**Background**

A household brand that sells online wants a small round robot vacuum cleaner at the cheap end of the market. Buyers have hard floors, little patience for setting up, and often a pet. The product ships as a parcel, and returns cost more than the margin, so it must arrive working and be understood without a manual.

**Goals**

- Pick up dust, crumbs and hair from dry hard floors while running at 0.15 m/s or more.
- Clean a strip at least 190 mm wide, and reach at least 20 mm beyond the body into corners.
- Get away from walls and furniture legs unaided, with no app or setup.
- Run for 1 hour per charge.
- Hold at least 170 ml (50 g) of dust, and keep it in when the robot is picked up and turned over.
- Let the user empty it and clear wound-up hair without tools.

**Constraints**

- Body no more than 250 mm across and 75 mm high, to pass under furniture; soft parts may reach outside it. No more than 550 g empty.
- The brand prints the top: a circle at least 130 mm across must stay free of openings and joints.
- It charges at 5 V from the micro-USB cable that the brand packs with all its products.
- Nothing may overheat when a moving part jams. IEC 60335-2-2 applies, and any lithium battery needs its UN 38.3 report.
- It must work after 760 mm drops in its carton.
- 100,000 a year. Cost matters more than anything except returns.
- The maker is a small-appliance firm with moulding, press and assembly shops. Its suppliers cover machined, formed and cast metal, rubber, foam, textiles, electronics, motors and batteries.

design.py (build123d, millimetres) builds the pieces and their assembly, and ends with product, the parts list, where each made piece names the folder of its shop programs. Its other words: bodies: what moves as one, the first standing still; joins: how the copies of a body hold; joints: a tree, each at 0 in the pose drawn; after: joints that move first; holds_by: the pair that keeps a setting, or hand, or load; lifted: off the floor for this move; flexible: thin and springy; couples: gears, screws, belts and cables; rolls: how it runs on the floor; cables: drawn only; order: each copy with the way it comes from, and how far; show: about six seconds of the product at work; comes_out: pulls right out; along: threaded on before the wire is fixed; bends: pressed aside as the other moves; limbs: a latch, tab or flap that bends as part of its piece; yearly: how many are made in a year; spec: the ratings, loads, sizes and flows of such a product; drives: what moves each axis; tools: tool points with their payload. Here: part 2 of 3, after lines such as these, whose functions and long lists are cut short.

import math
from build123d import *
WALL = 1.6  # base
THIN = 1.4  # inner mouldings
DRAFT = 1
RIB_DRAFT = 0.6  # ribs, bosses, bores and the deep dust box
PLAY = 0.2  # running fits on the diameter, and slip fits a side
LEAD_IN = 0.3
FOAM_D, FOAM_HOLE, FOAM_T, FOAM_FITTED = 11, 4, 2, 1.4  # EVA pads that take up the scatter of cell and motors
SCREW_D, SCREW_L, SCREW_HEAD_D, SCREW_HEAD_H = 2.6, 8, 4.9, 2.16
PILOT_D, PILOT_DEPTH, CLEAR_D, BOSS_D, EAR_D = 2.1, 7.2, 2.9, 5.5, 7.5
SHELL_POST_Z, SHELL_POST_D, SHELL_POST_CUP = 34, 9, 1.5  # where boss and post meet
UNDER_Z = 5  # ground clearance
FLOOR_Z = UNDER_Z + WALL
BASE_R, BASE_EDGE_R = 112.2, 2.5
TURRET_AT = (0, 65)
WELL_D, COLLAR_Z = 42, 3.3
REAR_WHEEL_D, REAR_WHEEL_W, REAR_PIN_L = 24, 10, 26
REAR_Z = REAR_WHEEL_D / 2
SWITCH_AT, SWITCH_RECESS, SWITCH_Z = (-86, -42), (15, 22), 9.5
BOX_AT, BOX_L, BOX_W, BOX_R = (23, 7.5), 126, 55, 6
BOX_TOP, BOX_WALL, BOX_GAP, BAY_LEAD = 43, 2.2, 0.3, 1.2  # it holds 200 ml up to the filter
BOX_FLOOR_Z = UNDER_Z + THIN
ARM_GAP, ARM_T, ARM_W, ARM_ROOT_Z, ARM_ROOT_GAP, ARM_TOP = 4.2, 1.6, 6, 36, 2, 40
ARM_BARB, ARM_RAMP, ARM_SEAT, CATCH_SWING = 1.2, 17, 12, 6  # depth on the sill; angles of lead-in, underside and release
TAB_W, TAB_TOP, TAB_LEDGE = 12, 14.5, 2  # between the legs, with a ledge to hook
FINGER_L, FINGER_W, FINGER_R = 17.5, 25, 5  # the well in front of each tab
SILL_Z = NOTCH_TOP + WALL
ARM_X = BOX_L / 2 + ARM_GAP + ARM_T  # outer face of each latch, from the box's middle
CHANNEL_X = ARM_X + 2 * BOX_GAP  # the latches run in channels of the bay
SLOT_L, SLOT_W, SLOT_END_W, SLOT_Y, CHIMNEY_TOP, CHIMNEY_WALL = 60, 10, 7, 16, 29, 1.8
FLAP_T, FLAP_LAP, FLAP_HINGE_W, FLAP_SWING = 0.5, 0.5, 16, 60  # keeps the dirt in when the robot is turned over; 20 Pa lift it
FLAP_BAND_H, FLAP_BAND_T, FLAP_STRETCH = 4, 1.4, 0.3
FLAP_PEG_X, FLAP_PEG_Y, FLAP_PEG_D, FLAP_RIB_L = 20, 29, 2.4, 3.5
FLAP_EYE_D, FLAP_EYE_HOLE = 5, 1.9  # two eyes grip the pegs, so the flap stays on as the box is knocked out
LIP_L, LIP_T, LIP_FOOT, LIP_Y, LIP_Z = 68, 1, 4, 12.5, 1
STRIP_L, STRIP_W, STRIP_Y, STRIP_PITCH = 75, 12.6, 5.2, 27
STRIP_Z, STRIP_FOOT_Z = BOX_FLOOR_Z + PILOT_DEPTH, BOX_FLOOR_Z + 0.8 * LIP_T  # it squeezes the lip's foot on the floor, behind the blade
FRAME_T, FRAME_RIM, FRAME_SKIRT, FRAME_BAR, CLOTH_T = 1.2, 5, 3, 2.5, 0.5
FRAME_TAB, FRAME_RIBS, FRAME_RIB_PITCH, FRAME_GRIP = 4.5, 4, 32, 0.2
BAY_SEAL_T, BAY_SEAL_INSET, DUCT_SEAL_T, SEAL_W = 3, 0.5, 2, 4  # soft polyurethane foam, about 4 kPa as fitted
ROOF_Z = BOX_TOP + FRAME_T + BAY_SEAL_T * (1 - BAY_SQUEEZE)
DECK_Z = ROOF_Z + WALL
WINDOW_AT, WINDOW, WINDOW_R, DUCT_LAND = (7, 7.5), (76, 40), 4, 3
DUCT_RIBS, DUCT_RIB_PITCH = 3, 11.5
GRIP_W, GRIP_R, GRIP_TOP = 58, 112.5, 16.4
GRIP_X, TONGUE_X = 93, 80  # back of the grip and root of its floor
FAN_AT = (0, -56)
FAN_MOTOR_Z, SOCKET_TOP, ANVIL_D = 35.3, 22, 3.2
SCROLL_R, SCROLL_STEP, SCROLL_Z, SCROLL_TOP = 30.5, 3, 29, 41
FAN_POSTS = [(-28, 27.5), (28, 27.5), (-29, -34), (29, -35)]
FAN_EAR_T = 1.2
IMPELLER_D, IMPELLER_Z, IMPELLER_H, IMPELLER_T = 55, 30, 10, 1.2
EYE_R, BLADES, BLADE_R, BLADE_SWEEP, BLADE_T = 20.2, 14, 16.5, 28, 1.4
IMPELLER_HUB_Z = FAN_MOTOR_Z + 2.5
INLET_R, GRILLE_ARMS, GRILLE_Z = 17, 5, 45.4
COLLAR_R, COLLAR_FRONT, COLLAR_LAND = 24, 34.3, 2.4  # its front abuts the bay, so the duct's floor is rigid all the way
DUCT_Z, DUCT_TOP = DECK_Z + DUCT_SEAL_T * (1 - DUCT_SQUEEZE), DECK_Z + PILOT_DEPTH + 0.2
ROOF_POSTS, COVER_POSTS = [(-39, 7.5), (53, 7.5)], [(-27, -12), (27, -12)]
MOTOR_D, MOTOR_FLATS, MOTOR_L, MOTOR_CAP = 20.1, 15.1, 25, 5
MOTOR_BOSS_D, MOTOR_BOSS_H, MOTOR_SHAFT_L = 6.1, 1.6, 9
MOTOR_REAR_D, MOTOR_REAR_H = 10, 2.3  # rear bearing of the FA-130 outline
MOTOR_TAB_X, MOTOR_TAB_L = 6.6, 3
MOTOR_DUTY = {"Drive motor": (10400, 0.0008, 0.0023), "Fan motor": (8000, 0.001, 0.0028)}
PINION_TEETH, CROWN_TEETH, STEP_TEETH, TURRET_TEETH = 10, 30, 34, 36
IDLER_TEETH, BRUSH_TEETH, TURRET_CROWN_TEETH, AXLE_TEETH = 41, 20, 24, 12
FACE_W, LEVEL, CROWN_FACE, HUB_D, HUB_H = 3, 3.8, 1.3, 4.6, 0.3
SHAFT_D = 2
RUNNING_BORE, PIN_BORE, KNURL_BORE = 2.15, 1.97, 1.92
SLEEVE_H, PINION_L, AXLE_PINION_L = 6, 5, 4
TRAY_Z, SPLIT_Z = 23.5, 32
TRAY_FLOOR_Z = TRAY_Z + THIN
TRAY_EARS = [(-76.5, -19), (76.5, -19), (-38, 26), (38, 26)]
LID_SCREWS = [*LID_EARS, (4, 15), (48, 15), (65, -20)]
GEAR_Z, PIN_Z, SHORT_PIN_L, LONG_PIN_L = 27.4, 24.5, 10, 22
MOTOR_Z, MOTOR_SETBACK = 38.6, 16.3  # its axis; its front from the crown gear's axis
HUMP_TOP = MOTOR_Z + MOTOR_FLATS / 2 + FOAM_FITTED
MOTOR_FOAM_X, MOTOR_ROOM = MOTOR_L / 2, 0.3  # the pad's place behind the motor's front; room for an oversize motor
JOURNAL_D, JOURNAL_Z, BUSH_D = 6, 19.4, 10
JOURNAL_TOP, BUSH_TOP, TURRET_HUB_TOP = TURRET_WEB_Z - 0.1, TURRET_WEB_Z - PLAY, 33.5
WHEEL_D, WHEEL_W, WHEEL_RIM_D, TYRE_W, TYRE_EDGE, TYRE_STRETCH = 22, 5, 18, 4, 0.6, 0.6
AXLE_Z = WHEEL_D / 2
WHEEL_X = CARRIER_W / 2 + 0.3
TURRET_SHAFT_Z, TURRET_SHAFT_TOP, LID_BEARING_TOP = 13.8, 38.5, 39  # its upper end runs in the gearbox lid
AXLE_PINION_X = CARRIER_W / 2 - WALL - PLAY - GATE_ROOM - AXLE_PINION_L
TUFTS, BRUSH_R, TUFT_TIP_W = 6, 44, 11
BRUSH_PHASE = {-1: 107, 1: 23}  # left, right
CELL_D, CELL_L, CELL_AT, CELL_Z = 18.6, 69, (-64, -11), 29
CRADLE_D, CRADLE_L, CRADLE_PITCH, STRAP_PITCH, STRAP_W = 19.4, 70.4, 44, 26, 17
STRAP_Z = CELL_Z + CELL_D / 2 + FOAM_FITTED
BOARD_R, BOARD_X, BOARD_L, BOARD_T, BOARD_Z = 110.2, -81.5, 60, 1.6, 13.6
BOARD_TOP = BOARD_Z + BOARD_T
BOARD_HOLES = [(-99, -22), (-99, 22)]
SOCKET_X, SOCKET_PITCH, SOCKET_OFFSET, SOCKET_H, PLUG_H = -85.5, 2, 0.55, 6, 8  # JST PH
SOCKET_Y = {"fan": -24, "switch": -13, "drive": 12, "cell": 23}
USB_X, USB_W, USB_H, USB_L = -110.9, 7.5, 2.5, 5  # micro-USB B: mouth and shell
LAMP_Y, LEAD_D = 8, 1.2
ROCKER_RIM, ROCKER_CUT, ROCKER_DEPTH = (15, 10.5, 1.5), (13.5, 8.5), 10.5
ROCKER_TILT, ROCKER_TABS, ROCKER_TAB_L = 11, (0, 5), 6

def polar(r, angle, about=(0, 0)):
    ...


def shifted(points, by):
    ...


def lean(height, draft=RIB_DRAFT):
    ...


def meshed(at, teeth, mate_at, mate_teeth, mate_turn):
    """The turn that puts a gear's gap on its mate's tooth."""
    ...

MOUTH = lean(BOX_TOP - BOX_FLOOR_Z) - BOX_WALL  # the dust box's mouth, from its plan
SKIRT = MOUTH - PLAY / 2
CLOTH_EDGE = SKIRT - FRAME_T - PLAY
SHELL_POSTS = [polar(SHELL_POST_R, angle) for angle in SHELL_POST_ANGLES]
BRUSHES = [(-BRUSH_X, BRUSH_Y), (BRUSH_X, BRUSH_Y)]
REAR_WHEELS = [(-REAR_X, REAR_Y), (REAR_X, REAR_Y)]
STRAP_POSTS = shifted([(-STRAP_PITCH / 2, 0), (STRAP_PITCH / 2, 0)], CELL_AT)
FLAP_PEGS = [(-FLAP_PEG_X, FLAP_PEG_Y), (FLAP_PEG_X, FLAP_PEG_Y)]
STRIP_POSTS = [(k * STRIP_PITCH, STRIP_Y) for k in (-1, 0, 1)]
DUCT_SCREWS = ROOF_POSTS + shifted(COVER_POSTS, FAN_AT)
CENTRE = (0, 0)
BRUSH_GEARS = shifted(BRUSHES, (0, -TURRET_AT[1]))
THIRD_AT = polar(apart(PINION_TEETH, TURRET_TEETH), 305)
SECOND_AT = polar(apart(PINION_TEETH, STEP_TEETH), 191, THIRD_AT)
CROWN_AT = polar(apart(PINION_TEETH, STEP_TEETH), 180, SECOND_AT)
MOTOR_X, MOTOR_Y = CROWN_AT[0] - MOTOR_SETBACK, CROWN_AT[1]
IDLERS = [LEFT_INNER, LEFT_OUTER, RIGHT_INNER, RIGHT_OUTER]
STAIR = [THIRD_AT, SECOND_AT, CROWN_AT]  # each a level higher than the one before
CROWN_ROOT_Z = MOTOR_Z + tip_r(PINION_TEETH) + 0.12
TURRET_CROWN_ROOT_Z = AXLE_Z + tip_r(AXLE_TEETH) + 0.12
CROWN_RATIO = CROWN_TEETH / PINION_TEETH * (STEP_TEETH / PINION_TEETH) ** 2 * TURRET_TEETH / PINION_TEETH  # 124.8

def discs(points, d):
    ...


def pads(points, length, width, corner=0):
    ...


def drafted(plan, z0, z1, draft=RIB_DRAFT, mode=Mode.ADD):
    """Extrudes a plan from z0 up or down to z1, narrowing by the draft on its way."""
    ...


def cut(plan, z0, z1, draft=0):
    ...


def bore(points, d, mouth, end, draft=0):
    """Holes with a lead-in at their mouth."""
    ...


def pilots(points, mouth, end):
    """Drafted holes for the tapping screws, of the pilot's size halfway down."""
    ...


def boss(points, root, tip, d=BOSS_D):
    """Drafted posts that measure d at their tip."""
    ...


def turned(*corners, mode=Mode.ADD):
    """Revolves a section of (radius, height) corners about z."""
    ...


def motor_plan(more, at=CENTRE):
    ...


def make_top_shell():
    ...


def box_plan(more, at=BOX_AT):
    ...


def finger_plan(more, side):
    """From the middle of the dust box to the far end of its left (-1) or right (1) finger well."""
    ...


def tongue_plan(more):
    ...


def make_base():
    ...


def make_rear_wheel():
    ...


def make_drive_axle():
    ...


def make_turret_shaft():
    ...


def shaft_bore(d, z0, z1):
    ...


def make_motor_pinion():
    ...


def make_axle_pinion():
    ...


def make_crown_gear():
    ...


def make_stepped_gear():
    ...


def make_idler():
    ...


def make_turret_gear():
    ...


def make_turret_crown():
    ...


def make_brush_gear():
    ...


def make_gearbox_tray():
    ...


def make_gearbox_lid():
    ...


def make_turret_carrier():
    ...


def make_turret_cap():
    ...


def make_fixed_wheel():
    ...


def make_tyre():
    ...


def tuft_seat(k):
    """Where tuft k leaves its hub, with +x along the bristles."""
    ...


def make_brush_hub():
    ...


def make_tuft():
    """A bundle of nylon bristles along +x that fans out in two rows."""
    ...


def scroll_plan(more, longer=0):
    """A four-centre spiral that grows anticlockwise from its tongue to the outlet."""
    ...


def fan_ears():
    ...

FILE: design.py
def make_fan_housing():
    with BuildPart() as housing:
        drafted(scroll_plan(THIN), SCROLL_TOP, SCROLL_Z - THIN, DRAFT)
        drafted(fan_ears(), SCROLL_TOP, SCROLL_TOP - FAN_EAR_T, 0)
        cut(scroll_plan(0, 2), SCROLL_TOP, SCROLL_Z, DRAFT)
        cut(discs(FAN_POSTS, CLEAR_D), SCROLL_TOP, SCROLL_TOP - FAN_EAR_T)
        drafted(motor_plan(THIN + 0.3), SCROLL_Z, FAN_MOTOR_Z + THIN, DRAFT)  # cup over the motor
        cut(motor_plan(0.3), SCROLL_Z - THIN, FAN_MOTOR_Z, DRAFT)
        bore([CENTRE], MOTOR_BOSS_D + 0.1, FAN_MOTOR_Z, FAN_MOTOR_Z + THIN)
    return housing.part


def curved_bar(start, middle, end, width):
    """A bar of even width along an arc."""
    arc = Edge.make_three_point_arc(start, middle, end)
    with BuildSketch() as bar:
        with BuildLine():
            sides = [ThreePointArc(*[arc @ t + (arc @ t - arc.arc_center).normalized() * side * width / 2 for t in (0, 0.5, 1)]) for side in (-1, 1)]
            for t in (0, 1):
                Line(sides[0] @ t, sides[1] @ t)
        make_face()
    return bar.sketch


def impeller_eye():
    """The faceted taper through the shroud's eye on which the mould's halves shut off."""
    with BuildSketch() as plan:
        RegularPolygon(EYE_R, 2 * BLADES)
    return drafted(plan.sketch, IMPELLER_Z + IMPELLER_H, IMPELLER_Z, 2 * DRAFT, Mode.PRIVATE)


def blade(root, tip):
    """A backward-curved blade, drafted from root to tip."""
    rim = IMPELLER_D / 2 - 1
    line = Edge.make_three_point_arc(polar(BLADE_R, 0), polar((BLADE_R + rim) / 2, -0.42 * BLADE_SWEEP), polar(rim, -BLADE_SWEEP))
    sections = [Pos(0, 0, z) * curved_bar(line @ (less / line.length), line @ 0.5, line @ (1 - less / line.length), BLADE_T - 2 * less)
                for z, less in ((root, 0), (tip, lean(abs(tip - root), DRAFT)))]
    return loft(sections, ruled=True, mode=Mode.PRIVATE)


def make_impeller():
    top, hub_z, hub_top = IMPELLER_Z + IMPELLER_H, IMPELLER_HUB_Z, FAN_MOTOR_Z + MOTOR_SHAFT_L
    with BuildPart() as impeller:
        with BuildSketch(Plane.XZ) as back:  # domed over the motor's cup
            Polygon((0, hub_z), (2.5, hub_z), (2.6, hub_z + 2.4), (13, hub_z), (14.4, IMPELLER_Z), (EYE_R - 0.6, IMPELLER_Z), (EYE_R - 0.7, IMPELLER_Z + IMPELLER_T),
                    (15.4, IMPELLER_Z + IMPELLER_T), (14.1, hub_z + 1), (2.6, hub_z + 3.7), (2.4, hub_top), (0, hub_top), align=None)
            fillet([v for v in back.vertices() if abs(v.X - 13) < 0.01], 1.5)
            fillet([v for v in back.vertices() if abs(v.X - 14.1) < 0.01], 2.7)
        revolve(axis=Axis.Z)
        with PolarLocations(0, BLADES):  # each blade stands on the back inside the eye, and hangs from the shroud outside it
            add(blade(IMPELLER_Z, top - 0.6) & impeller_eye())
            add(blade(top - 0.3, IMPELLER_Z + 0.6) - impeller_eye())
        turned((EYE_R + 0.1, top - IMPELLER_T), (IMPELLER_D / 2, top - IMPELLER_T), (IMPELLER_D / 2 - 0.1, top), (EYE_R + 0.2, top))
        shaft_bore(KNURL_BORE, hub_z, hub_top)
    return impeller.part


def collar_plan(more, at=CENTRE, front=COLLAR_FRONT):
    """Round behind the fan's inlet and square toward the dust box."""
    r = COLLAR_R + more
    with BuildSketch() as plan:
        with Locations(at):
            Circle(r)
            Rectangle(2 * r, front + more, align=(Align.CENTER, Align.MIN))
    return plan.sketch


def make_fan_cover():
    top = SCROLL_TOP + THIN
    with BuildPart() as cover:
        for plan in (scroll_plan(THIN), fan_ears(), collar_plan(0)):
            drafted(plan, SCROLL_TOP, top, 0)
        drafted(collar_plan(0), top, DECK_Z)  # collar under the duct
        cut(collar_plan(-WALL, front=COLLAR_FRONT + WALL - COLLAR_LAND), DECK_Z, top, RIB_DRAFT)
        cut(discs([CENTRE], 2 * EYE_R), SCROLL_TOP, top)
        turned((EYE_R, top), (EYE_R + WALL, top), (INLET_R + 1, GRILLE_Z + IMPELLER_T), (INLET_R, GRILLE_Z + IMPELLER_T), (INLET_R, GRILLE_Z))
        with BuildSketch() as grille:  # swirl arms across the inlet
            Circle(4.5)
            with PolarLocations(0, GRILLE_ARMS):
                add(curved_bar(polar(3, 0), polar(INLET_R * 0.65, 35), polar(INLET_R + 2, 75), THIN))
            Circle(INLET_R + 0.6, mode=Mode.INTERSECT)
        drafted(grille.sketch, GRILLE_Z, GRILLE_Z + IMPELLER_T, 0)
        with BuildSketch() as spigot:  # locates the cover in the spiral
            add(scroll_plan(-PLAY))
            add(scroll_plan(-PLAY - IMPELLER_T, 2), mode=Mode.SUBTRACT)
            with Locations((20, 20)):
                Rectangle(100, 100, align=(Align.MAX, Align.MAX), mode=Mode.INTERSECT)
        drafted(spigot.sketch, SCROLL_TOP, SCROLL_TOP - 0.9, 0)
        cut(discs(FAN_POSTS, CLEAR_D), SCROLL_TOP, top)
        boss(COVER_POSTS, top, DUCT_TOP)
        pilots(COVER_POSTS, DUCT_TOP, top)
    return cover.part


def duct_plan(more):
    with BuildSketch() as plan:
        add(pads([WINDOW_AT], *[size + 2 * (DUCT_LAND + more) for size in WINDOW], WINDOW_R + DUCT_LAND + more))
        add(collar_plan(more, FAN_AT, -FAN_AT[1]))
    return plan.sketch


def make_air_duct():
    with BuildPart() as duct:
        drafted(duct_plan(0.1), DUCT_TOP + THIN, DUCT_Z, DRAFT)
        with BuildSketch() as ears:
            for near, far in (DUCT_SCREWS[:2], DUCT_SCREWS[2:]):
                with Locations(((near[0] + far[0]) / 2, near[1])):
                    SlotCenterToCenter(far[0] - near[0], EAR_D)
        drafted(ears.sketch, DUCT_TOP, DUCT_TOP + THIN, 0)
        cut(duct_plan(-THIN), DUCT_Z, DUCT_TOP, DRAFT)
        back, front = FAN_AT[1] + COLLAR_FRONT - COLLAR_LAND, WINDOW_AT[1] - WINDOW[1] / 2
        with BuildSketch() as ribs:  # lie along the stream, and press the seal on the joint between deck and collar
            with Locations((FAN_AT[0], (back + front) / 2)):
                with GridLocations(DUCT_RIB_PITCH, 0, DUCT_RIBS, 1):
                    RectangleRounded(1.2, front - back, 0.5)
        drafted(ribs.sketch, DUCT_TOP, DUCT_Z)
        cut(discs(DUCT_SCREWS, CLEAR_D), DUCT_TOP, DUCT_TOP + THIN)
    return duct.part


def make_duct_seal():
    with BuildPart() as seal:
        drafted(duct_plan(1), 0, DUCT_SEAL_T, 0)
        cut(pads([WINDOW_AT], *WINDOW, WINDOW_R), 0, DUCT_SEAL_T)
        cut(collar_plan(1 - SEAL_W, FAN_AT), 0, DUCT_SEAL_T)
    return seal.part


# Dust box


def slot_plan(more):
    half, back = SLOT_L / 2 + more, SLOT_Y - more
    with BuildSketch() as plan:
        with BuildLine():
            bow = ThreePointArc((half, SLOT_Y + SLOT_END_W + more), (0, SLOT_Y + SLOT_W + more), (-half, SLOT_Y + SLOT_END_W + more))
            Polyline(bow @ 1, (-half, back), (half, back), bow @ 0)
        make_face()
        fillet(plan.vertices(), 1.5 + more)
    return plan.sketch


def grip_plan(more):
    with BuildSketch() as plan:
        Circle(GRIP_R + more)
        with Locations((GRIP_X - more, 0)):
            Rectangle(GRIP_R, GRIP_W + 2 * more, align=(Align.MIN, Align.CENTER), mode=Mode.INTERSECT)
    return plan.sketch


def latch_legs():
    """The drafted room of the four legs, about the box's middle."""
    return drafted(pads([(0, leg * (TAB_W + ARM_W) / 2) for leg in (-1, 1)], 3 * ARM_X, ARM_W), UNDER_Z, BOX_TOP, mode=Mode.PRIVATE)


def across_latches(corners, legs=True):
    """Extrudes a section of (x, z) corners at both ends of the box: through the legs, or between them."""
    with BuildPart() as latches:
        with BuildSketch(Plane.XZ):
            Polygon(*corners, align=None)
            mirror(about=Plane.YZ)
        extrude(amount=TAB_W / 2 + (2 * ARM_W if legs else 1), both=True)
        add(latch_legs(), mode=Mode.INTERSECT if legs else Mode.SUBTRACT)
    return Pos(BOX_AT) * latches.part


def make_dust_box():
    # The latches
    wall, inner, slope = BOX_L / 2, ARM_X - ARM_T, lean(SILL_Z - UNDER_Z)
    root, face, sill = wall + ARM_ROOT_GAP, ARM_X + slope, CHANNEL_X - slope
    tip, tip_z, ramp_h = sill + ARM_BARB, SILL_Z + lean(ARM_BARB, ARM_SEAT), 7.5
    leg = [(wall - 1, UNDER_Z), (wall + 0.1, UNDER_Z), (wall + 0.1 + lean(ARM_ROOT_Z - UNDER_Z), ARM_ROOT_Z), (root, ARM_ROOT_Z), (inner - slope, SILL_Z), (inner, UNDER_Z),
           (ARM_X, UNDER_Z), (face, SILL_Z - lean(sill - face, ARM_SEAT)), (tip, tip_z), (tip, tip_z + 0.7), (tip - lean(ramp_h, ARM_RAMP), tip_z + 0.7 + ramp_h),
           (root + ARM_T, ARM_ROOT_Z), (root + 0.8, ARM_ROOT_Z + 2), (wall - 1, ARM_TOP)]
    tab = [(inner - 0.1, UNDER_Z), (ARM_X + TAB_LEDGE, UNDER_Z), (ARM_X + TAB_LEDGE, BOX_FLOOR_Z), (ARM_X, BOX_FLOOR_Z + 0.3), (ARM_X - 0.15, TAB_TOP), (inner + 0.05, TAB_TOP)]
    with BuildPart() as box:
        with BuildSketch() as floor:
            add(tongue_plan(0))
            Circle(GRIP_R, mode=Mode.INTERSECT)
            add(finger_plan(0, 1), mode=Mode.SUBTRACT)
            add(box_plan(0))
        drafted(floor.sketch, UNDER_Z, BOX_FLOOR_Z, 0)
        drafted(grip_plan(0), UNDER_Z, UNDER_Z + BASE_EDGE_R, 0)
        drafted(grip_plan(0), UNDER_Z + BASE_EDGE_R, GRIP_TOP, DRAFT)
        with BuildSketch(Plane.XZ) as edge:  # rounded like the base's
            with Locations((GRIP_R - BASE_EDGE_R, UNDER_Z + BASE_EDGE_R)):
                Rectangle(2 * BASE_EDGE_R, 2 * BASE_EDGE_R, align=(Align.MIN, Align.MAX))
                Circle(BASE_EDGE_R, mode=Mode.SUBTRACT)
        revolve(edge.sketch, Axis.Z, mode=Mode.SUBTRACT)
        cut(grip_plan(-WALL - 0.1), GRIP_TOP, BOX_FLOOR_Z, RIB_DRAFT)

        # Finger well behind the grip, between two ribs that tie the grip to the tub
        tub_end = BOX_AT[0] + BOX_L / 2
        cut(pads([(GRIP_X, BOX_AT[1])], 6, FINGER_W + WALL), GRIP_TOP, BOX_FLOOR_Z)
        cut(finger_plan(0, 1) - box_plan(0), UNDER_Z, BOX_FLOOR_Z)
        for y in (BOX_AT[1] + side * (FINGER_W + WALL) / 2 for side in (-1, 1)):
            reach = math.sqrt((GRIP_R - WALL / 2) ** 2 - y**2)
            drafted(pads([((tub_end - 1 + reach) / 2, y)], reach - tub_end + 1, WALL), BOX_FLOOR_Z, GRIP_TOP)

        # Tub, and the floor slot with its collar and chimney
        drafted(box_plan(0), BOX_FLOOR_Z, BOX_TOP)
        cut(box_plan(MOUTH), BOX_TOP, BOX_FLOOR_Z, RIB_DRAFT)
        drafted(slot_plan(CHIMNEY_WALL), BOX_FLOOR_Z, CHIMNEY_TOP)
        drafted(slot_plan(CHIMNEY_WALL), UNDER_Z, COLLAR_Z)
        cut(slot_plan(0), COLLAR_Z, CHIMNEY_TOP, RIB_DRAFT)
        cut(pads([(0, LIP_Y)], LIP_L + 2 * PLAY, LIP_T + PLAY), UNDER_Z, BOX_FLOOR_Z)
        boss(STRIP_POSTS, BOX_FLOOR_Z, STRIP_Z)
        pilots(STRIP_POSTS, STRIP_Z, BOX_FLOOR_Z)
        add(across_latches(leg))
        add(across_latches(tab, legs=False))

        # Pegs for the flap's eyes, tied to the chimney by ribs that seat its band
        boss(FLAP_PEGS, BOX_FLOOR_Z, CHIMNEY_TOP, FLAP_PEG_D)
        drafted(discs(FLAP_PEGS, FLAP_PEG_D), CHIMNEY_TOP, CHIMNEY_TOP + 1, 20)
        drafted(pads(shifted(FLAP_PEGS, (0, -FLAP_RIB_L / 2)), WALL, FLAP_RIB_L), BOX_FLOOR_Z, CHIMNEY_TOP - FLAP_BAND_H)
    return box.part


def make_inlet_flap():
    """A band that is stretched over the chimney's top, with a flap that hinges on its front between two eyes."""
    band = CHIMNEY_WALL - lean(CHIMNEY_TOP - BOX_FLOOR_Z) - FLAP_STRETCH
    with BuildPart() as flap:
        drafted(slot_plan(band + FLAP_BAND_T), CHIMNEY_TOP, CHIMNEY_TOP - FLAP_BAND_H, 0)
        drafted(discs(FLAP_PEGS, FLAP_EYE_D), CHIMNEY_TOP, CHIMNEY_TOP - FLAP_BAND_H, 0)
        cut(slot_plan(band), CHIMNEY_TOP, CHIMNEY_TOP - FLAP_BAND_H)
        cut(discs(FLAP_PEGS, FLAP_EYE_HOLE), CHIMNEY_TOP, CHIMNEY_TOP - FLAP_BAND_H)
        with BuildSketch() as leaf:
            add(slot_plan(band + FLAP_BAND_T))
            with Locations((0, SLOT_Y + SLOT_W)):
                Rectangle(FLAP_HINGE_W, SLOT_W, mode=Mode.INTERSECT)
            add(slot_plan(FLAP_LAP))
        drafted(leaf.sketch, CHIMNEY_TOP, CHIMNEY_TOP + FLAP_T, 0)
    return flap.part


LIP_SECTION = [(-LIP_T / 2, LIP_Z), (LIP_T / 2, LIP_Z), (LIP_T / 2, BOX_FLOOR_Z + LIP_T), (LIP_T / 2 - LIP_FOOT + 0.5, BOX_FLOOR_Z + LIP_T), (LIP_T / 2 - LIP_FOOT + 0.5, BOX_FLOOR_Z), (-LIP_T / 2, BOX_FLOOR_Z)]


def make_scraper_lip():
    with BuildPart() as lip:
        with BuildSketch(Plane.YZ):
            Polygon(*LIP_SECTION, align=None)
        extrude(amount=LIP_L / 2, both=True)
    return lip.part


def lip_notch():
    return pads([(0, STRIP_W / 2)], LIP_L + 2 * PLAY, 2 * (LIP_FOOT - LIP_T - 0.6))


def make_lip_strip():
    with BuildPart() as strip:
        drafted(pads([CENTRE], STRIP_L, STRIP_W, 3), BOX_FLOOR_Z, STRIP_Z + THIN, DRAFT)
        fillet(strip.edges().group_by(Axis.Z)[-1], 0.8)
        cut(pads([CENTRE], STRIP_L - 2 * THIN, STRIP_W - 2 * THIN, 3 - THIN), BOX_FLOOR_Z, STRIP_Z, DRAFT)
        cut(lip_notch(), BOX_FLOOR_Z, STRIP_FOOT_Z)
        cut(discs(shifted(STRIP_POSTS, (0, -STRIP_Y)), CLEAR_D), STRIP_Z, STRIP_Z + THIN)
    return strip.part


def make_filter_frame():
    pane = [(size - 2 * FRAME_RIM - 2 * FRAME_BAR) / 3 for size in (BOX_L, BOX_W)]
    with BuildPart() as frame:
        with BuildSketch() as grid:
            add(box_plan(-lean(BOX_TOP - BOX_FLOOR_Z), CENTRE))
            RectangleRounded(BOX_L + 2 * FRAME_TAB, 16, 1)  # tabs to lift it by
            with GridLocations(pane[0] + FRAME_BAR, pane[1] + FRAME_BAR, 3, 3):
                RectangleRounded(*pane, 1.5, mode=Mode.SUBTRACT)
        drafted(grid.sketch, 0, FRAME_T, 0)
        drafted(box_plan(SKIRT, CENTRE), 0, -FRAME_SKIRT)  # plugs the box
        chamfer(frame.edges().group_by(Axis.Z)[0], LEAD_IN)
        with BuildSketch() as ribs:  # tapered ribs that spring the box's walls apart
            with GridLocations(FRAME_RIB_PITCH, BOX_W + 2 * (MOUTH + FRAME_GRIP) - FRAME_T, FRAME_RIBS, 2):
                RectangleRounded(4, FRAME_T, 0.5)
            with GridLocations(BOX_L + 2 * (MOUTH + FRAME_GRIP) - FRAME_T, FRAME_RIB_PITCH / 2, 2, 2):
                RectangleRounded(FRAME_T, 4, 0.5)
        drafted(ribs.sketch, 0, 2 * LEAD_IN - FRAME_SKIRT, 6)
        cut(box_plan(SKIRT - FRAME_T, CENTRE), -FRAME_SKIRT, 0, RIB_DRAFT)
    return frame.part


def make_filter_cloth():
    with BuildPart() as cloth:
        drafted(box_plan(CLOTH_EDGE, CENTRE), 0, CLOTH_T, 0)
    return cloth.part


def make_bay_seal():
    with BuildPart() as seal:
        drafted(box_plan(-BAY_SEAL_INSET, CENTRE), 0, BAY_SEAL_T, 0)
        cut(box_plan(-BAY_SEAL_INSET - SEAL_W, CENTRE), 0, BAY_SEAL_T)
    return seal.part


# Electrics


def make_cell_strap():
    with BuildPart() as strap:
        with BuildSketch() as plan:
            RectangleRounded(CRADLE_D + 1, STRAP_W, 2)
            SlotCenterToCenter(STRAP_PITCH, EAR_D)
            with GridLocations(STRAP_PITCH, 0, 2, 1):
                Circle(CLEAR_D / 2, mode=Mode.SUBTRACT)
        drafted(plan.sketch, 0, WALL, 0)
        drafted(pads([(0, side * (STRAP_W / 2 - 1.5)) for side in (-1, 1)], 15, THIN), 0, -3.5, DRAFT)  # ribs that frame the pad and stay clear of the cell
        with Locations((0, 0, CELL_Z - STRAP_Z)):
            Cylinder(CRADLE_D - CELL_D / 2, 2 * STRAP_W, rotation=(90, 0, 0), mode=Mode.SUBTRACT)
    return strap.part


def make_foam_pad():
    with BuildPart() as pad:
        drafted(discs([CENTRE], FOAM_D), 0, FOAM_T, 0)
        cut(discs([CENTRE], FOAM_HOLE), 0, FOAM_T)
    return pad.part


def socket_pins(socket):
    count = 3 if socket == "cell" else 2
    return [(SOCKET_X, SOCKET_Y[socket] + SOCKET_PITCH * (k - (count - 1) / 2)) for k in range(count)]


def make_board():
    with BuildPart() as board:
        with BuildSketch():
            Circle(BOARD_R)
            with Locations((BOARD_X, 0)):
                Rectangle(BOARD_R, BOARD_L, align=(Align.MAX, Align.CENTER), mode=Mode.INTERSECT)
        extrude(amount=BOARD_T)
        cut(discs(BOARD_HOLES, CLEAR_D), 0, BOARD_T)
        cut(discs([pin for socket in SOCKET_Y for pin in socket_pins(socket)], 0.75), 0, BOARD_T)
    return board.part


def make_socket(ways):
    """JST PH header, top entry, with its pins along y."""
    length = SOCKET_PITCH * ways + 1.9
    with BuildPart() as socket:
        drafted(pads([(SOCKET_OFFSET, 0)], 4.5, length), 0, SOCKET_H, 0)
        cut(pads([(SOCKET_OFFSET, 0)], 3.5, length - 1), 1.5, SOCKET_H)
        cut(pads([(-1.5, 0)], 1, 1.4), 2.5, SOCKET_H)  # keyway
        drafted(pads([(0, SOCKET_PITCH * (k - (ways - 1) / 2)) for k in range(ways)], 0.5, 0.5), -3.4, 0, 0)
    return socket.part


def make_plug(ways):
    length = SOCKET_PITCH * ways + 1.9
    with BuildPart() as plug:
        drafted(pads([(SOCKET_OFFSET, 0)], 3.52, length - 0.98), 1.5, SOCKET_H, 0)
        drafted(pads([(-1.4, 0)], 0.6, 1.2), 2.8, SOCKET_H, 0)  # key
        drafted(pads([(SOCKET_OFFSET, 0)], 4.5, length), SOCKET_H, PLUG_H, 0)
    return plug.part


def make_usb_socket():
    """Micro-USB B, its mouth at the origin and facing -x."""
    with BuildPart() as socket:
        with BuildSketch(Plane.YZ):
            half = USB_W / 2
            Polygon((0.9 - half, 0), (half - 0.9, 0), (half, 1), (half, USB_H), (-half, USB_H), (-half, 1), align=None)
        extrude(amount=USB_L)
        with BuildSketch(Plane.YZ):
            Polygon((-2.7, 0.3), (2.7, 0.3), (3.45, 1.05), (3.45, 2.15), (-3.45, 2.15), (-3.45, 1.05), align=None)
        extrude(amount=3.5, mode=Mode.SUBTRACT)
        with Locations((2.1, 0, 1.55)):
            Box(2.8, 5, 0.6)  # tongue
    return socket.part


def make_cell():
    with BuildPart() as cell:
        Cylinder(CELL_D / 2, CELL_L)
        fillet(cell.edges().filter_by(GeomType.CIRCLE), 0.6)
    return cell.part


def make_motor():
    with BuildPart() as motor:
        drafted(motor_plan(0), 0, MOTOR_CAP - MOTOR_L, 0)
        fillet(motor.faces().sort_by(Axis.Z)[-1].edges(), 0.9)
        drafted(motor_plan(-0.5), MOTOR_CAP - MOTOR_L, -MOTOR_L, 0)  # end cap
        drafted(discs([CENTRE], MOTOR_BOSS_D), 0, MOTOR_BOSS_H, 0)
        drafted(discs([CENTRE], MOTOR_REAR_D), -MOTOR_L, -MOTOR_L - MOTOR_REAR_H, 0)
        cut(discs([CENTRE], SHAFT_D + 0.04), -2.6, MOTOR_BOSS_H)
        drafted(pads([(-MOTOR_TAB_X, 0), (MOTOR_TAB_X, 0)], 0.4, 2), -MOTOR_L, -MOTOR_L - MOTOR_TAB_L, 0)
    return motor.part


def make_motor_shaft():
    with BuildPart() as shaft:
        drafted(discs([CENTRE], SHAFT_D), -2.5, MOTOR_SHAFT_L, 0)
        chamfer(shaft.edges().group_by(Axis.Z)[-1], 0.2)
    return shaft.part


def make_switch_housing():
    length, width = ROCKER_CUT
    with BuildPart() as housing:
        drafted(pads([CENTRE], *ROCKER_RIM[:2], 1), 0, ROCKER_RIM[2], 0)
        chamfer(housing.faces().sort_by(Axis.Z)[-1].edges(), 0.5)
        drafted(pads([CENTRE], length - 0.3, width - 0.3), 0, -ROCKER_DEPTH, 0)
        with BuildSketch(Plane.XZ):  # snap wedges
            end = length / 2 - 0.2
            Polygon((end, -0.8), (end + 0.75, -2.4), (end, -ROCKER_DEPTH * 0.65), align=None)
            mirror(about=Plane.YZ)
        extrude(amount=width * 0.22, both=True)
        cut(pads([CENTRE], length - 2.3, width - 1.7), -4, ROCKER_RIM[2])
        with Locations((0, 0, ROCKER_RIM[2] / 2)):
            Cylinder(0.65, width - 0.8, rotation=(90, 0, 0), mode=Mode.SUBTRACT)
        drafted(pads([(x, 0) for x in ROCKER_TABS], 0.8, 2.8), -ROCKER_DEPTH, -ROCKER_DEPTH - ROCKER_TAB_L, 0)
    return housing.part


def make_switch_rocker():
    r, top = ROCKER_CUT[0] / 2 - 1.3, ROCKER_RIM[2] / 2 + 0.3
    with BuildPart() as level:
        with BuildSketch(Plane.XZ):
            Circle(r)
            Polygon((0, top), (-r, top + lean(r, ROCKER_TILT)), (-r, -2), (r, -2), (r, top + lean(r, ROCKER_TILT)), align=None, mode=Mode.INTERSECT)
        extrude(amount=ROCKER_CUT[1] / 2 - 1, both=True)
        Cylinder(0.6, ROCKER_CUT[1] - 0.9, rotation=(90, 0, 0))
        marks = [Plane(Location((side * 0.55 * r, 0, top + lean(0.55 * r, ROCKER_TILT)), (0, -side * ROCKER_TILT, 0))) for side in (1, -1)]
        with BuildSketch(marks[0]):  # on
            Rectangle(r * 0.4, 0.6)
        with BuildSketch(marks[1]):  # off
            Circle(r * 0.2)
            Circle(r * 0.2 - 0.5, mode=Mode.SUBTRACT)
        extrude(amount=-0.2, mode=Mode.SUBTRACT)
    with BuildPart() as rocker:  # switched off
        with Locations(Location((0, 0, ROCKER_RIM[2] / 2), (0, -ROCKER_TILT, 0))):
            add(level.part)
    return rocker.part


def make_screw():
    r, head = SCREW_D / 2, SCREW_HEAD_D / 2
    with BuildPart() as screw:
        turned((0, -SCREW_L), (0.25, -SCREW_L), (r, 2.1 - SCREW_L), (r, 0), (head, 0), (head, 1.25), (1.65, SCREW_HEAD_H), (0, SCREW_HEAD_H))
        for recess in ((2.6, 0.6), (0.6, 2.6)):
            cut(pads([CENTRE], *recess), SCREW_HEAD_H, 0.9)
    return screw.part


def make_gear_pin(length):
    with BuildPart() as pin:
        drafted(discs([CENTRE], SHAFT_D), 0, length, 0)
        chamfer(pin.edges().filter_by(GeomType.CIRCLE), 0.2)
    return pin.part


# Places of the copies


def on_turret(at, z, turn=0):
    return Location((TURRET_AT[0] + at[0], TURRET_AT[1] + at[1], z), (0, 0, turn))


def along_x(x, y, z, way=1, turn=0):
    """Lays a piece's z along +x or -x, with its x upward, then turns it about its own axis."""
    return Location(Plane((x, y, z), x_dir=(0, 0, 1), z_dir=(way, 0, 0))) * Rot(0, 0, turn)


# Each gear is turned to mesh with its neighbour, from the turret gear outward
THIRD_TURN = meshed(THIRD_AT, PINION_TEETH, CENTRE, TURRET_TEETH, 0)
SECOND_TURN = meshed(SECOND_AT, PINION_TEETH, THIRD_AT, STEP_TEETH, THIRD_TURN)
CROWN_TURN = meshed(CROWN_AT, PINION_TEETH, SECOND_AT, STEP_TEETH, SECOND_TURN)
MOTOR_TURN = 180 / PINION_TEETH + CROWN_TURN * CROWN_TEETH / PINION_TEETH
IDLER_TURNS, BRUSH_GEAR_TURNS = [], []
for source, inner, outer, brush in (((CENTRE, TURRET_TEETH, 0), *IDLERS[:2], BRUSH_GEARS[0]), ((THIRD_AT, PINION_TEETH, THIRD_TURN), *IDLERS[2:], BRUSH_GEARS[1])):
    IDLER_TURNS.append(meshed(inner, IDLER_TEETH, *source))
    IDLER_TURNS.append(meshed(outer, IDLER_TEETH, inner, IDLER_TEETH, IDLER_TURNS[-1]))
    BRUSH_GEAR_TURNS.append(meshed(brush, BRUSH_TEETH, outer, IDLER_TEETH, IDLER_TURNS[-1]))


def nearest_turn(turn, wanted):
    """Whole teeth further round, so that a brush's hexagon stands as near as it can to the wanted angle."""
    return min((turn + k * 360 / BRUSH_TEETH for k in range(BRUSH_TEETH)), key=lambda t: abs((t - wanted + 30) % 60 - 30))


BRUSH_TURNS = [nearest_turn(turn, BRUSH_PHASE[side]) for turn, side in zip(BRUSH_GEAR_TURNS, (-1, 1))]
BRUSH_PLACES = [Location((*at, 0), (0, 0, turn)) for at, turn in zip(BRUSHES, BRUSH_TURNS)]
DRIVE_MOTOR = Location(Plane((MOTOR_X, TURRET_AT[1] + MOTOR_Y, MOTOR_Z), x_dir=(0, 1, 0), z_dir=(1, 0, 0)))
FAN_MOTOR = Location((*FAN_AT, FAN_MOTOR_Z))
SWITCH = Location(Plane((*SWITCH_AT, SWITCH_Z), x_dir=(0, 1, 0), z_dir=(0, 0, -1)))
FOAM_PLACES = [(MOTOR_X - MOTOR_FOAM_X, TURRET_AT[1] + MOTOR_Y, HUMP_TOP - FOAM_T), (*FAN_AT, FLOOR_Z), (*CELL_AT, STRAP_Z - FOAM_T)]
SCREW_GROUPS = {
    "lid": [(*at, SPLIT_Z + THIN) for at in shifted(LID_SCREWS, TURRET_AT)],
    "tray": [(*at, TRAY_FLOOR_Z) for at in shifted(TRAY_EARS, TURRET_AT)],
    "fan": [(*at, SCROLL_TOP + THIN) for at in shifted(FAN_POSTS, FAN_AT)],
    "duct": [(*at, DUCT_TOP + THIN) for at in DUCT_SCREWS],
    "strap": [(*at, STRAP_Z + WALL) for at in STRAP_POSTS],
    "board": [(*at, BOARD_TOP) for at in BOARD_HOLES],
    "strip": [(*at, STRIP_Z + THIN) for at in STRIP_POSTS],
    "shell": [(*at, SHELL_POST_Z - WALL) for at in SHELL_POSTS],
}
TWO_WAY = ["fan", "switch", "drive"]

if __name__ == "__main__":
    screw, tuft, idler, tyre, stepped_gear = make_screw(), make_tuft(), make_idler(), make_tyre(), make_stepped_gear()
    motor, motor_shaft, brush_gear, brush_hub = make_motor(), make_motor_shaft(), make_brush_gear(), make_brush_hub()
    short_pin, long_pin, rear_wheel, rear_pin = make_gear_pin(SHORT_PIN_L), make_gear_pin(LONG_PIN_L), make_rear_wheel(), make_gear_pin(REAR_PIN_L)
    socket, plug, fixed_wheel, foam_pad = make_socket(2), make_plug(2), make_fixed_wheel(), make_foam_pad()
    assembly = Compound(children=[
        Location((0, 0, 0)) * make_base(),  # Base-1
        Location((0, 0, 0)) * make_top_shell(),  # Top shell-1
        *[along_x(x - REAR_WHEEL_W / 2, y, REAR_Z) * rear_wheel for x, y in REAR_WHEELS],  # Rear wheel
        *[along_x(x - REAR_PIN_L / 2, y, REAR_Z) * rear_pin for x, y in REAR_WHEELS],  # Rear pin

        on_turret(CENTRE, 0) * make_gearbox_tray(),  # Gearbox tray-1
        on_turret(CENTRE, 0) * make_gearbox_lid(),  # Gearbox lid-1
        DRIVE_MOTOR * motor,  # Drive motor-1
        DRIVE_MOTOR * motor_shaft,  # Drive motor shaft-1
        along_x(MOTOR_X + MOTOR_SHAFT_L - PINION_L, TURRET_AT[1] + MOTOR_Y, MOTOR_Z, 1, MOTOR_TURN) * make_motor_pinion(),  # Motor pinion-1
        on_turret(CROWN_AT, CROWN_ROOT_Z, CROWN_TURN) * make_crown_gear(),  # Crown gear-1
        on_turret(SECOND_AT, GEAR_Z + 2 * LEVEL, SECOND_TURN) * stepped_gear,  # Stepped gear-1
        on_turret(THIRD_AT, GEAR_Z + LEVEL, THIRD_TURN) * stepped_gear,  # Stepped gear-2
        *[on_turret(at, GEAR_Z, turn) * idler for at, turn in zip(IDLERS, IDLER_TURNS)],  # Idler
        *[on_turret(at, PIN_Z) * short_pin for at in IDLERS],  # Short pin
        *[on_turret(at, PIN_Z) * long_pin for at in STAIR],  # Long pin
        on_turret(CENTRE, GEAR_Z) * make_turret_gear(),  # Turret gear-1
        on_turret(CENTRE, TURRET_SHAFT_Z) * make_turret_shaft(),  # Turret shaft-1
        on_turret(CENTRE, TURRET_CROWN_ROOT_Z) * make_turret_crown(),  # Turret crown-1
        on_turret(CENTRE, 0) * make_turret_carrier(),  # Turret carrier-1
        on_turret(CENTRE, 0) * make_turret_cap(),  # Turret cap-1
        along_x(*TURRET_AT, AXLE_Z) * make_drive_axle(),  # Drive axle-1
        along_x(AXLE_PINION_X, TURRET_AT[1], AXLE_Z, 1, 180 / AXLE_TEETH) * make_axle_pinion(),  # Axle pinion-1
        *[along_x(side * WHEEL_X, TURRET_AT[1], AXLE_Z, side) * fixed_wheel for side in (-1, 1)],  # Fixed wheel
        *[along_x(side * (WHEEL_X + (WHEEL_W - TYRE_W) / 2), TURRET_AT[1], AXLE_Z, side) * tyre for side in (-1, 1)],  # Tyre
        *[place * Pos(0, 0, GEAR_Z) * brush_gear for place in BRUSH_PLACES],  # Brush gear
        *[place * brush_hub for place in BRUSH_PLACES],  # Brush hub
        *[place * tuft_seat(k) * tuft for place in BRUSH_PLACES for k in range(TUFTS)],  # Tuft
        FAN_MOTOR * motor,  # Fan motor-1
        FAN_MOTOR * motor_shaft,  # Fan motor shaft-1
        Location((*FAN_AT, 0)) * make_fan_housing(),  # Fan housing-1
        Location((*FAN_AT, 0)) * make_impeller(),  # Impeller-1
        Location((*FAN_AT, 0)) * make_fan_cover(),  # Fan cover-1
        Location((0, 0, DECK_Z)) * make_duct_seal(),  # Duct seal-1
        Location((0, 0, 0)) * make_air_duct(),  # Air duct-1
        Location((*BOX_AT, ROOF_Z - BAY_SEAL_T)) * make_bay_seal(),  # Bay seal-1
        Location((0, 0, 0)) * make_dust_box(),  # Dust box-1
        Location((0, 0, 0)) * make_inlet_flap(),  # Inlet flap-1
        Location((0, LIP_Y, 0)) * make_scraper_lip(),  # Scraper lip-1
        Location((0, STRIP_Y, 0)) * make_lip_strip(),  # Lip strip-1
        Location((*BOX_AT, BOX_TOP)) * make_filter_frame(),  # Filter frame-1
        Location((*BOX_AT, BOX_TOP - CLOTH_T)) * make_filter_cloth(),  # Filter cloth-1
        Location((*CELL_AT, CELL_Z), (90, 0, 0)) * make_cell(),  # Cell-1
        Location((*CELL_AT, STRAP_Z)) * make_cell_strap(),  # Cell strap-1
        *[Location(at) * foam_pad for at in FOAM_PLACES],  # Foam pad
        Location((0, 0, BOARD_Z)) * make_board(),  # Board-1
        Location((USB_X, 0, BOARD_TOP)) * make_usb_socket(),  # USB socket-1
        *[Location((SOCKET_X, SOCKET_Y[name], BOARD_TOP)) * socket for name in TWO_WAY],  # Lead socket
        *[Location((SOCKET_X, SOCKET_Y[name], BOARD_TOP)) * plug for name in TWO_WAY],  # Lead plug
        Location((SOCKET_X, SOCKET_Y["cell"], BOARD_TOP)) * make_socket(3),  # Cell socket-1
        Location((SOCKET_X, SOCKET_Y["cell"], BOARD_TOP)) * make_plug(3),  # Cell plug-1
        SWITCH * make_switch_housing(),  # Switch housing-1
        SWITCH * make_switch_rocker(),  # Switch rocker-1
        *[Location(at, (180 * (group == "shell"), 0, 0)) * screw for group, places in SCREW_GROUPS.items() for at in places],  # Screw
    ])


# The product

UP, DOWN, ACROSS = [0, 0, 1], [0, 0, -1], [1, 0, 0]
MOTOR_130 = "small brushed DC motor 130, 3.7 V, 13000 rpm, knurled shaft"  # knurls, here and on the headed shafts, are drawn smooth
ROCKER = "rectangular rocker switch 15 x 10.5, cut-out 13.5 x 8.5, 1-pole, 3 A"


def made(name, material, finish):
    return {name: {"folder": name.lower().replace(" ", "_"), "material": material, "finish": finish}}


def copies(name, first, last):
    return [f"{name}-{k}" for k in range(first, last + 1)]


def screws(group):
    names = [name for name, places in SCREW_GROUPS.items() for _ in places]
    return [f"Screw-{k + 1}" for k, name in enumerate(names) if name == group]


def hinge(name, at, axis=UP, on="frame"):
    return {"name": name, "type": "hinge", "on": on, "moves": name, "at": list(at), "axis": axis}


def gear_axis(at):
    return [TURRET_AT[0] + at[0], TURRET_AT[1] + at[1], GEAR_Z]


def mesh(follows, drive, ratio, *between):
    return {"follows": follows, "drive": drive, "ratio": ratio, "between": list(between)}


def drive(joint, motor_name, ratio, efficiency):
    rpm, rated, stall = MOTOR_DUTY[motor_name]
    return {"joint": joint, "by": [f"{motor_name}-1", f"{motor_name} shaft-1"], "rated": round(rated * ratio * efficiency, 4),
            "peak": round(stall * ratio * efficiency, 4), "speed": round(rpm * 6 / ratio)}


def put(*names, way=UP, travel=60):
    return {"put": list(names), "from": list(way), "travel": travel}


def tufted(side):
    place, first = BRUSH_PLACES[side], side * TUFTS + 1
    steps = [put(f"Tuft-{first + k}", way=Plane(place * tuft_seat(k)).x_dir, travel=8) for k in range(TUFTS)]
    return {"group": f"brush {side + 1}", "steps": [{"put": [f"Brush hub-{side + 1}"]}, *steps]}


def lead(colour, socket, pin, *stops):
    """A wire that rises from a pin of one of the board's plugs and runs through (point, direction) stops."""
    x, y = socket_pins(socket)[pin]
    stops = [((x + SOCKET_OFFSET, y, BOARD_TOP + PLUG_H), UP), *stops]
    return {"d": LEAD_D, "finish": f"{colour} plastic", "through": [["frame", list(at), list(way)] for at, way in stops]}


def drive_lead(pin):
    """Past the cell's front end, and down through the slot in the gearbox lid."""
    x, y = MOTOR_X - MOTOR_L - MOTOR_TAB_L + 0.4, TURRET_AT[1] + MOTOR_Y + (1 - 2 * pin) * MOTOR_TAB_X
    return lead("blue", "drive", pin, ((-80 + 2 * pin, 24, 46 - 3 * pin), (0.25, 1, 0.5)), ((x - 4, y - 5, 54), (0.7, 1, 0)), ((x, y, HUMP_TOP + THIN), DOWN), ((x, y, MOTOR_Z + 1), DOWN))


def fan_lead(colour, pin):
    """Over the cell, down to the floor, and through a slot of the motor's socket; the far one runs round the socket."""
    x, y, z = (2 * pin - 1) * MOTOR_TAB_X, FAN_AT[1], FLOOR_Z + 1.4
    near = [((-18, y, z), ACROSS), ((x - 0.2, y, z), ACROSS)]
    far = [((-14, y + 13, z), ACROSS), ((13, y + 13, z), ACROSS), ((19.5, y + 6.5, z), (0, -1, 0)), ((13, y, z), (-1, 0, 0)), ((x + 0.2, y, z), (-1, 0, 0))]
    return lead(colour, "fan", pin, ((-80, -27 + 2.5 * pin, 37), (0.7, -0.4, 1)), ((CELL_AT[0], -33 + 3 * pin, 43), (1, -0.4, 0)), ((-46, -42 + 4 * pin, 26), (0.5, -0.4, -1)), *(far if pin else near))


def switch_lead(pin):
    y = SWITCH_AT[1] + ROCKER_TABS[1 - pin]
    return lead("red", "switch", pin, ((SWITCH_AT[0], (y + SOCKET_Y["switch"]) / 2, 36 + 3 * pin), (0, -1, 0)), ((SWITCH_AT[0], y, SWITCH_Z + ROCKER_DEPTH + ROCKER_TAB_L), DOWN))


def cell_lead(colour, pin):
    """In a loop to the cell's front end."""
    end, z = CELL_AT[1] + CELL_L / 2, CELL_Z + 5 - 2 * pin
    return lead(colour, "cell", pin, ((-79, end + 4 + pin, z + 1), (1, 0.7, 0.2)), ((CELL_AT[0] - 6, end + 6 + pin, z), ACROSS), ((CELL_AT[0], end, z), (0, -1, 0)))


product = {
    "name": "Round robot vacuum cleaner",
    "yearly": 100000,
    "pieces": {
        **made("Top shell", "ABS", "white plastic"),
        **made("Base", "ABS", "#2b2b2e plastic"),
        **made("Rear wheel", "PP", "black plastic"),
        **made("Gearbox tray", "ABS", "black plastic"),
        **made("Gearbox lid", "ABS", "black plastic"),
        **made("Motor pinion", "acetal (POM)", "white plastic"),
        **made("Crown gear", "acetal (POM)", "white plastic"),
        **made("Stepped gear", "acetal (POM)", "white plastic"),
        **made("Idler", "acetal (POM)", "white plastic"),
        **made("Turret gear", "acetal (POM)", "white plastic"),
        **made("Turret crown", "acetal (POM)", "white plastic"),
        **made("Axle pinion", "acetal (POM)", "white plastic"),
        **made("Brush gear", "acetal (POM)", "white plastic"),
        **made("Turret shaft", "cold-heading steel C10C", "zinc steel"),
        **made("Drive axle", "cold-heading steel C10C", "zinc steel"),
        **made("Turret carrier", "acetal (POM)", "#38383b plastic"),
        **made("Turret cap", "ABS", "#38383b plastic"),
        **made("Fixed wheel", "PP", "grey plastic"),
        **made("Tyre", "rubber NR", "grey rubber"),
        **made("Brush hub", "PP", "black plastic"),
        **made("Fan housing", "ABS", "black plastic"),
        **made("Impeller", "PP", "#d9dade plastic"),
        **made("Fan cover", "ABS", "black plastic"),
        **made("Air duct", "ABS", "black plastic"),
        **made("Duct seal", "foam", "dark grey foam"),
        **made("Bay seal", "foam", "dark grey foam"),
        **made("Dust box", "ABS", "#3c3a40 plastic"),
        **made("Inlet flap", "silicone", "#c9ccd0 rubber"),
        **made("Scraper lip", "silicone", "#c9ccd0 rubber"),
        **made("Lip strip", "ABS", "black plastic"),
        **made("Filter frame", "ABS", "black plastic"),
        **made("Filter cloth", "fabric", "#dfe6ee fabric"),
        **made("Cell strap", "ABS", "black plastic"),
        **made("Foam pad", "foam", "dark grey foam"),
        **made("Board", "FR4", "#c9b53a plastic"),
        "Tuft": {"bought": "bristle tuft, black nylon filament 0.2 mm, 37 mm long, with its wire anchor", "material": "PA6", "finish": "black plastic", "grams": 0.2, "flexible": True},
        "Drive motor": {"bought": MOTOR_130, "material": "steel", "finish": "zinc steel", "grams": 16.6},
        "Drive motor shaft": {"bought": MOTOR_130, "material": "steel", "finish": "steel", "grams": 0.27},
        "Fan motor": {"bought": MOTOR_130, "material": "steel", "finish": "zinc steel", "grams": 16.6},
        "Fan motor shaft": {"bought": MOTOR_130, "material": "steel", "finish": "steel", "grams": 0.27},
        "Cell": {"bought": "lithium-ion cell 18650, 3.7 V 1200 mAh, with protection board, 10k NTC thermistor and three leads", "material": "steel", "finish": "#8a62b0 plastic", "grams": 38},
        "Switch housing": {"bought": ROCKER, "material": "pa66", "finish": "black plastic", "grams": 1.4},
        "Switch rocker": {"bought": ROCKER, "material": "pa66", "finish": "#d8281e plastic", "grams": 0.5},
        "USB socket": {"bought": "micro-USB B socket for boards, 5 V 1.8 A", "material": "steel", "finish": "steel", "grams": 0.3},
        "Lead socket": {"bought": "JST PH header B2B-PH-K, 2 ways, 2 A", "material": "pa66", "finish": "white plastic", "grams": 0.15},
        "Lead plug": {"bought": "JST PH plug PHR-2 with crimp contacts, 2 A", "material": "pa66", "finish": "white plastic", "grams": 0.15},
        "Cell socket": {"bought": "JST PH header B3B-PH-K, 3 ways, 2 A", "material": "pa66", "finish": "white plastic", "grams": 0.2},
        "Cell plug": {"bought": "JST PH plug PHR-3 with crimp contacts, 2 A", "material": "pa66", "finish": "white plastic", "grams": 0.2},
        "Short pin": {"bought": f"ISO2338 {SHAFT_D}x{SHORT_PIN_L}"},
        "Long pin": {"bought": f"ISO2338 {SHAFT_D}x{LONG_PIN_L}"},
        "Rear pin": {"bought": f"ISO2338 {SHAFT_D}x{REAR_PIN_L}"},
        "Screw": {"bought": f"TAPPING {SCREW_D}x{SCREW_L}"},
    },
    "bodies": {
        "frame": ["Base-1"],
        "turret": ["Turret carrier-1", "Turret cap-1"],
        "drive axle": ["Drive axle-1", "Axle pinion-1", "Fixed wheel-1", "Fixed wheel-2", "Tyre-1", "Tyre-2"],
        "turret shaft": ["Turret shaft-1", "Turret crown-1", "Turret gear-1"],
        "third gear": ["Stepped gear-2"],
        "second gear": ["Stepped gear-1"],
        "crown gear": ["Crown gear-1"],
        "drive rotor": ["Drive motor shaft-1", "Motor pinion-1"],
        **{f"idler {k}": [f"Idler-{k}"] for k in range(1, 5)},
        "left brush": ["Brush gear-1", "Brush hub-1", *copies("Tuft", 1, TUFTS)],
        "right brush": ["Brush gear-2", "Brush hub-2", *copies("Tuft", TUFTS + 1, 2 * TUFTS)],
        "fan": ["Fan motor shaft-1", "Impeller-1"],
        "left wheel": ["Rear wheel-1"],
        "right wheel": ["Rear wheel-2"],
        "rocker": ["Switch rocker-1"],
        "dust box": ["Dust box-1", "Inlet flap-1", "Scraper lip-1", "Lip strip-1", "Filter frame-1", "Filter cloth-1", *screws("strip")],
    },
    "joins": [
        ["Motor pinion-1", "Drive motor shaft-1", "press"], ["Impeller-1", "Fan motor shaft-1", "press"],
        ["Turret crown-1", "Turret shaft-1", "press"], ["Turret gear-1", "Turret shaft-1", "press"],
        *[[part, "Drive axle-1", "press"] for part in ("Axle pinion-1", "Fixed wheel-1", "Fixed wheel-2")],
        *[[f"Tyre-{k}", f"Fixed wheel-{k}", "press"] for k in (1, 2)], ["Inlet flap-1", "Dust box-1", "press"],  # these are stretched on
        ["Turret cap-1", "Turret carrier-1", "snap"], ["Switch housing-1", "Base-1", "snap"],
        *[[f"Rear pin-{k}", "Base-1", "snap"] for k in (1, 2)],
        *[[f"Brush hub-{k}", f"Brush gear-{k}", "press"] for k in (1, 2)],
        *[[f"Tuft-{k + 1}", f"Brush hub-{k // TUFTS + 1}", "press"] for k in range(2 * TUFTS)],  # rammed in and held by their anchors
        *[[pin, "Gearbox tray-1", "press"] for pin in copies("Short pin", 1, 4) + copies("Long pin", 1, 3)],
        ["Filter frame-1", "Dust box-1", "press"], ["Filter cloth-1", "Filter frame-1", "glue"],  # hot melt; frame and brush hubs pull off their ribs by hand
        ["Bay seal-1", "Base-1", "glue"], ["Duct seal-1", "Base-1", "glue"], ["Duct seal-1", "Fan cover-1", "glue"],
        *[[f"Foam pad-{k + 1}", part, "glue"] for k, part in enumerate(("Gearbox lid-1", "Base-1", "Cell strap-1"))],
        *[[part, "Board-1", "solder"] for part in ["USB socket-1", "Cell socket-1", *copies("Lead socket", 1, 3)]],
        *[[f"Lead plug-{k}", f"Lead socket-{k}", "press"] for k in (1, 2, 3)], ["Cell plug-1", "Cell socket-1", "press"],  # they click in and pull out by hand
    ],
    "joints": [
        # The bump-and-go drive is a differential. While the turret keeps its course, the shaft turns within it and rolls
        # the axle at twice its speed; with the axle held, the shaft swings the whole turret round.
        # The turret runs in the tray's bush, and the shaft in turret and lid; the turret is listed on the shaft
        hinge("turret shaft", (*TURRET_AT, JOURNAL_TOP)),
        hinge("turret", (*TURRET_AT, JOURNAL_Z), on="turret shaft"),
        hinge("drive axle", (*TURRET_AT, AXLE_Z), [-1, 0, 0], "turret"),
        hinge("third gear", gear_axis(THIRD_AT)),
        hinge("second gear", gear_axis(SECOND_AT)),
        hinge("crown gear", gear_axis(CROWN_AT)),
        hinge("drive rotor", DRIVE_MOTOR.position, ACROSS),
        *[hinge(f"idler {k + 1}", gear_axis(at)) for k, at in enumerate(IDLERS)],
        hinge("left brush", gear_axis(BRUSH_GEARS[0])),
        hinge("right brush", gear_axis(BRUSH_GEARS[1])),
        hinge("fan", FAN_MOTOR.position),
        hinge("left wheel", (*REAR_WHEELS[0], REAR_Z), [-1, 0, 0]),
        hinge("right wheel", (*REAR_WHEELS[1], REAR_Z), [-1, 0, 0]),
        {**hinge("rocker", (*SWITCH_AT, SWITCH_Z - ROCKER_RIM[2] / 2), ACROSS), "range": [0, 2 * ROCKER_TILT]},
        {"name": "dust box", "type": "slide", "on": "frame", "moves": "dust box", "at": [*BOX_AT, SILL_Z], "axis": DOWN, "range": [0, 45],
         "comes_out": True, "lifted": True, "holds_by": ["right catch", "Base-1"],  # the left catch holds as much
         "after": {"left catch": CATCH_SWING, "right catch": CATCH_SWING}},  # a finger presses each tab, and the two lift the box between them
    ],
    "limbs": [
        *[{"name": name, "of": "Dust box-1", "box": [[x - 4.2, BOX_AT[1] - FINGER_W / 2 + 0.2, UNDER_Z - 1], [x + 4.2, BOX_AT[1] + FINGER_W / 2 - 0.2, ARM_ROOT_Z - 0.5]],
           "at": [root, BOX_AT[1], ARM_ROOT_Z - 0.5], "axis": [0, side, 0], "range": [0, CATCH_SWING]}
          for name, side in (("left catch", -1), ("right catch", 1))
          for x, root in [(BOX_AT[0] + side * (ARM_X - 0.4), BOX_AT[0] + side * (BOX_L / 2 + ARM_ROOT_GAP + ARM_T / 2))]],
        {"name": "flap", "of": "Inlet flap-1", "box": [[-SLOT_L, SLOT_Y - 2, CHIMNEY_TOP + 0.01], [SLOT_L, SLOT_Y + SLOT_W + FLAP_LAP, CHIMNEY_TOP + 1]],
         "at": [0, SLOT_Y + SLOT_W + FLAP_LAP, CHIMNEY_TOP + FLAP_T], "axis": [-1, 0, 0], "range": [0, FLAP_SWING]},
    ],
    "bends": [[tuft, "Dust box-1"] for tuft in copies("Tuft", 1, 2 * TUFTS)],  # the box pushes the nearest bristles aside on its way out
    "couples": [
        mesh("turret", "drive axle", -AXLE_TEETH / TURRET_CROWN_TEETH, "Turret crown-1", "Axle pinion-1"),
        mesh("third gear", "turret shaft", -TURRET_TEETH / PINION_TEETH, "Stepped gear-2", "Turret gear-1"),
        mesh("second gear", "third gear", -STEP_TEETH / PINION_TEETH, "Stepped gear-1", "Stepped gear-2"),
        mesh("crown gear", "second gear", -STEP_TEETH / PINION_TEETH, "Crown gear-1", "Stepped gear-1"),
        mesh("drive rotor", "crown gear", CROWN_TEETH / PINION_TEETH, "Motor pinion-1", "Crown gear-1"),
        mesh("idler 1", "turret shaft", -TURRET_TEETH / IDLER_TEETH, "Idler-1", "Turret gear-1"),
        mesh("idler 2", "idler 1", -1, "Idler-2", "Idler-1"),
        mesh("left brush", "idler 2", -IDLER_TEETH / BRUSH_TEETH, "Brush gear-1", "Idler-2"),
        mesh("idler 3", "third gear", -PINION_TEETH / IDLER_TEETH, "Idler-3", "Stepped gear-2"),
        mesh("idler 4", "idler 3", -1, "Idler-4", "Idler-3"),
        mesh("right brush", "idler 4", -IDLER_TEETH / BRUSH_TEETH, "Brush gear-2", "Idler-4"),
    ],
    # The one drive motor also turns the wheels and both brushes, through the couples; it is listed at the shaft that they share
    "drives": [drive("turret shaft", "Drive motor", CROWN_RATIO, 0.6), drive("fan", "Fan motor", 1, 1)],
    "tools": [{"on": "Dust box-1", "at": [0, SLOT_Y + SLOT_W / 2, COLLAR_Z], "payload_kg": 0.05}],  # the floor slot, and a box full of dust
    # It rolls wherever the turret points, and the body swings into line behind it; only straight ahead is listed
    "rolls": {"along": [0, 1, 0], "driven_by": "drive axle",
              "wheels": [["drive axle", "Tyre-1"], ["drive axle", "Tyre-2"], ["left wheel", "Rear wheel-1"], ["right wheel", "Rear wheel-2"]]},
    # Rails: VBUS, 5 V 0.5 A from the micro-USB socket, feeds the TP4056 charger. VBAT, 3.7 V from the protected cell, passes a 1.5 A
    # resettable fuse. VMOT is VBAT behind the rocker and a 10 uH choke: 0.85 A running, 2.6 A for a moment as the motors start.
    # Cell: plug BT1, red (+), black (-) and white (thermistor, to the charger). Rocker, the only stop: plug J2, red pair.
    # Drive motor: plug J3, blue pair, from VMOT through 0.33 ohm and Q1; 0.3 A at work, 1.3 A stalled, cut off above 0.7 A.
    # Fan motor: plug J4, yellow (+) and green, from VMOT through 0.22 ohm and Q2; 0.57 A at work, 1.4 A stalled, cut off above 1 A.
    # A comparator shuts the transistor of a stalled motor within 2 s, and holds it shut: the drive's until the rocker is next
    # switched on, and the fan's until the rocker has been off for 10 s.
    # All leads are AWG 26. There are no brakes, encoders or sensors, and no lead crosses a joint.
    "cables": [
        *[cell_lead(colour, pin) for pin, colour in enumerate(("red", "black", "white"))],
        *[switch_lead(pin) for pin in (0, 1)],
        *[drive_lead(pin) for pin in (0, 1)],
        *[fan_lead(colour, pin) for pin, colour in enumerate(("yellow", "green"))],
    ],
    "order": [
        {"group": "turret shaft", "steps": [{"put": ["Turret shaft-1"]}, put("Turret crown-1", travel=20)]},
        *[{"group": f"wheel {k}", "steps": [{"put": [f"Fixed wheel-{k}"]}, put(f"Tyre-{k}", way=(side, 0, 0), travel=8)]} for k, side in ((1, -1), (2, 1))],
        {"group": "axle", "steps": [{"put": ["Drive axle-1"]}, put("Axle pinion-1", way=ACROSS, travel=14), put("@wheel 1", way=(-1, 0, 0), travel=8), put("@wheel 2", way=ACROSS, travel=8)]},
        *[{"group": f"rear wheel {k}", "steps": [{"put": [f"Rear wheel-{k}"]}, put(f"Rear pin-{k}", way=ACROSS, travel=22)]} for k in (1, 2)],
        {"group": "lid", "steps": [{"put": ["Gearbox lid-1"]}, put("Foam pad-1", way=DOWN, travel=20)]},
        {"group": "strap", "steps": [{"put": ["Cell strap-1"]}, put("Foam pad-3", way=DOWN, travel=10)]},
        {"group": "drive motor", "steps": [{"put": ["Drive motor-1", "Drive motor shaft-1"]}, put("Motor pinion-1", way=ACROSS, travel=8)]},
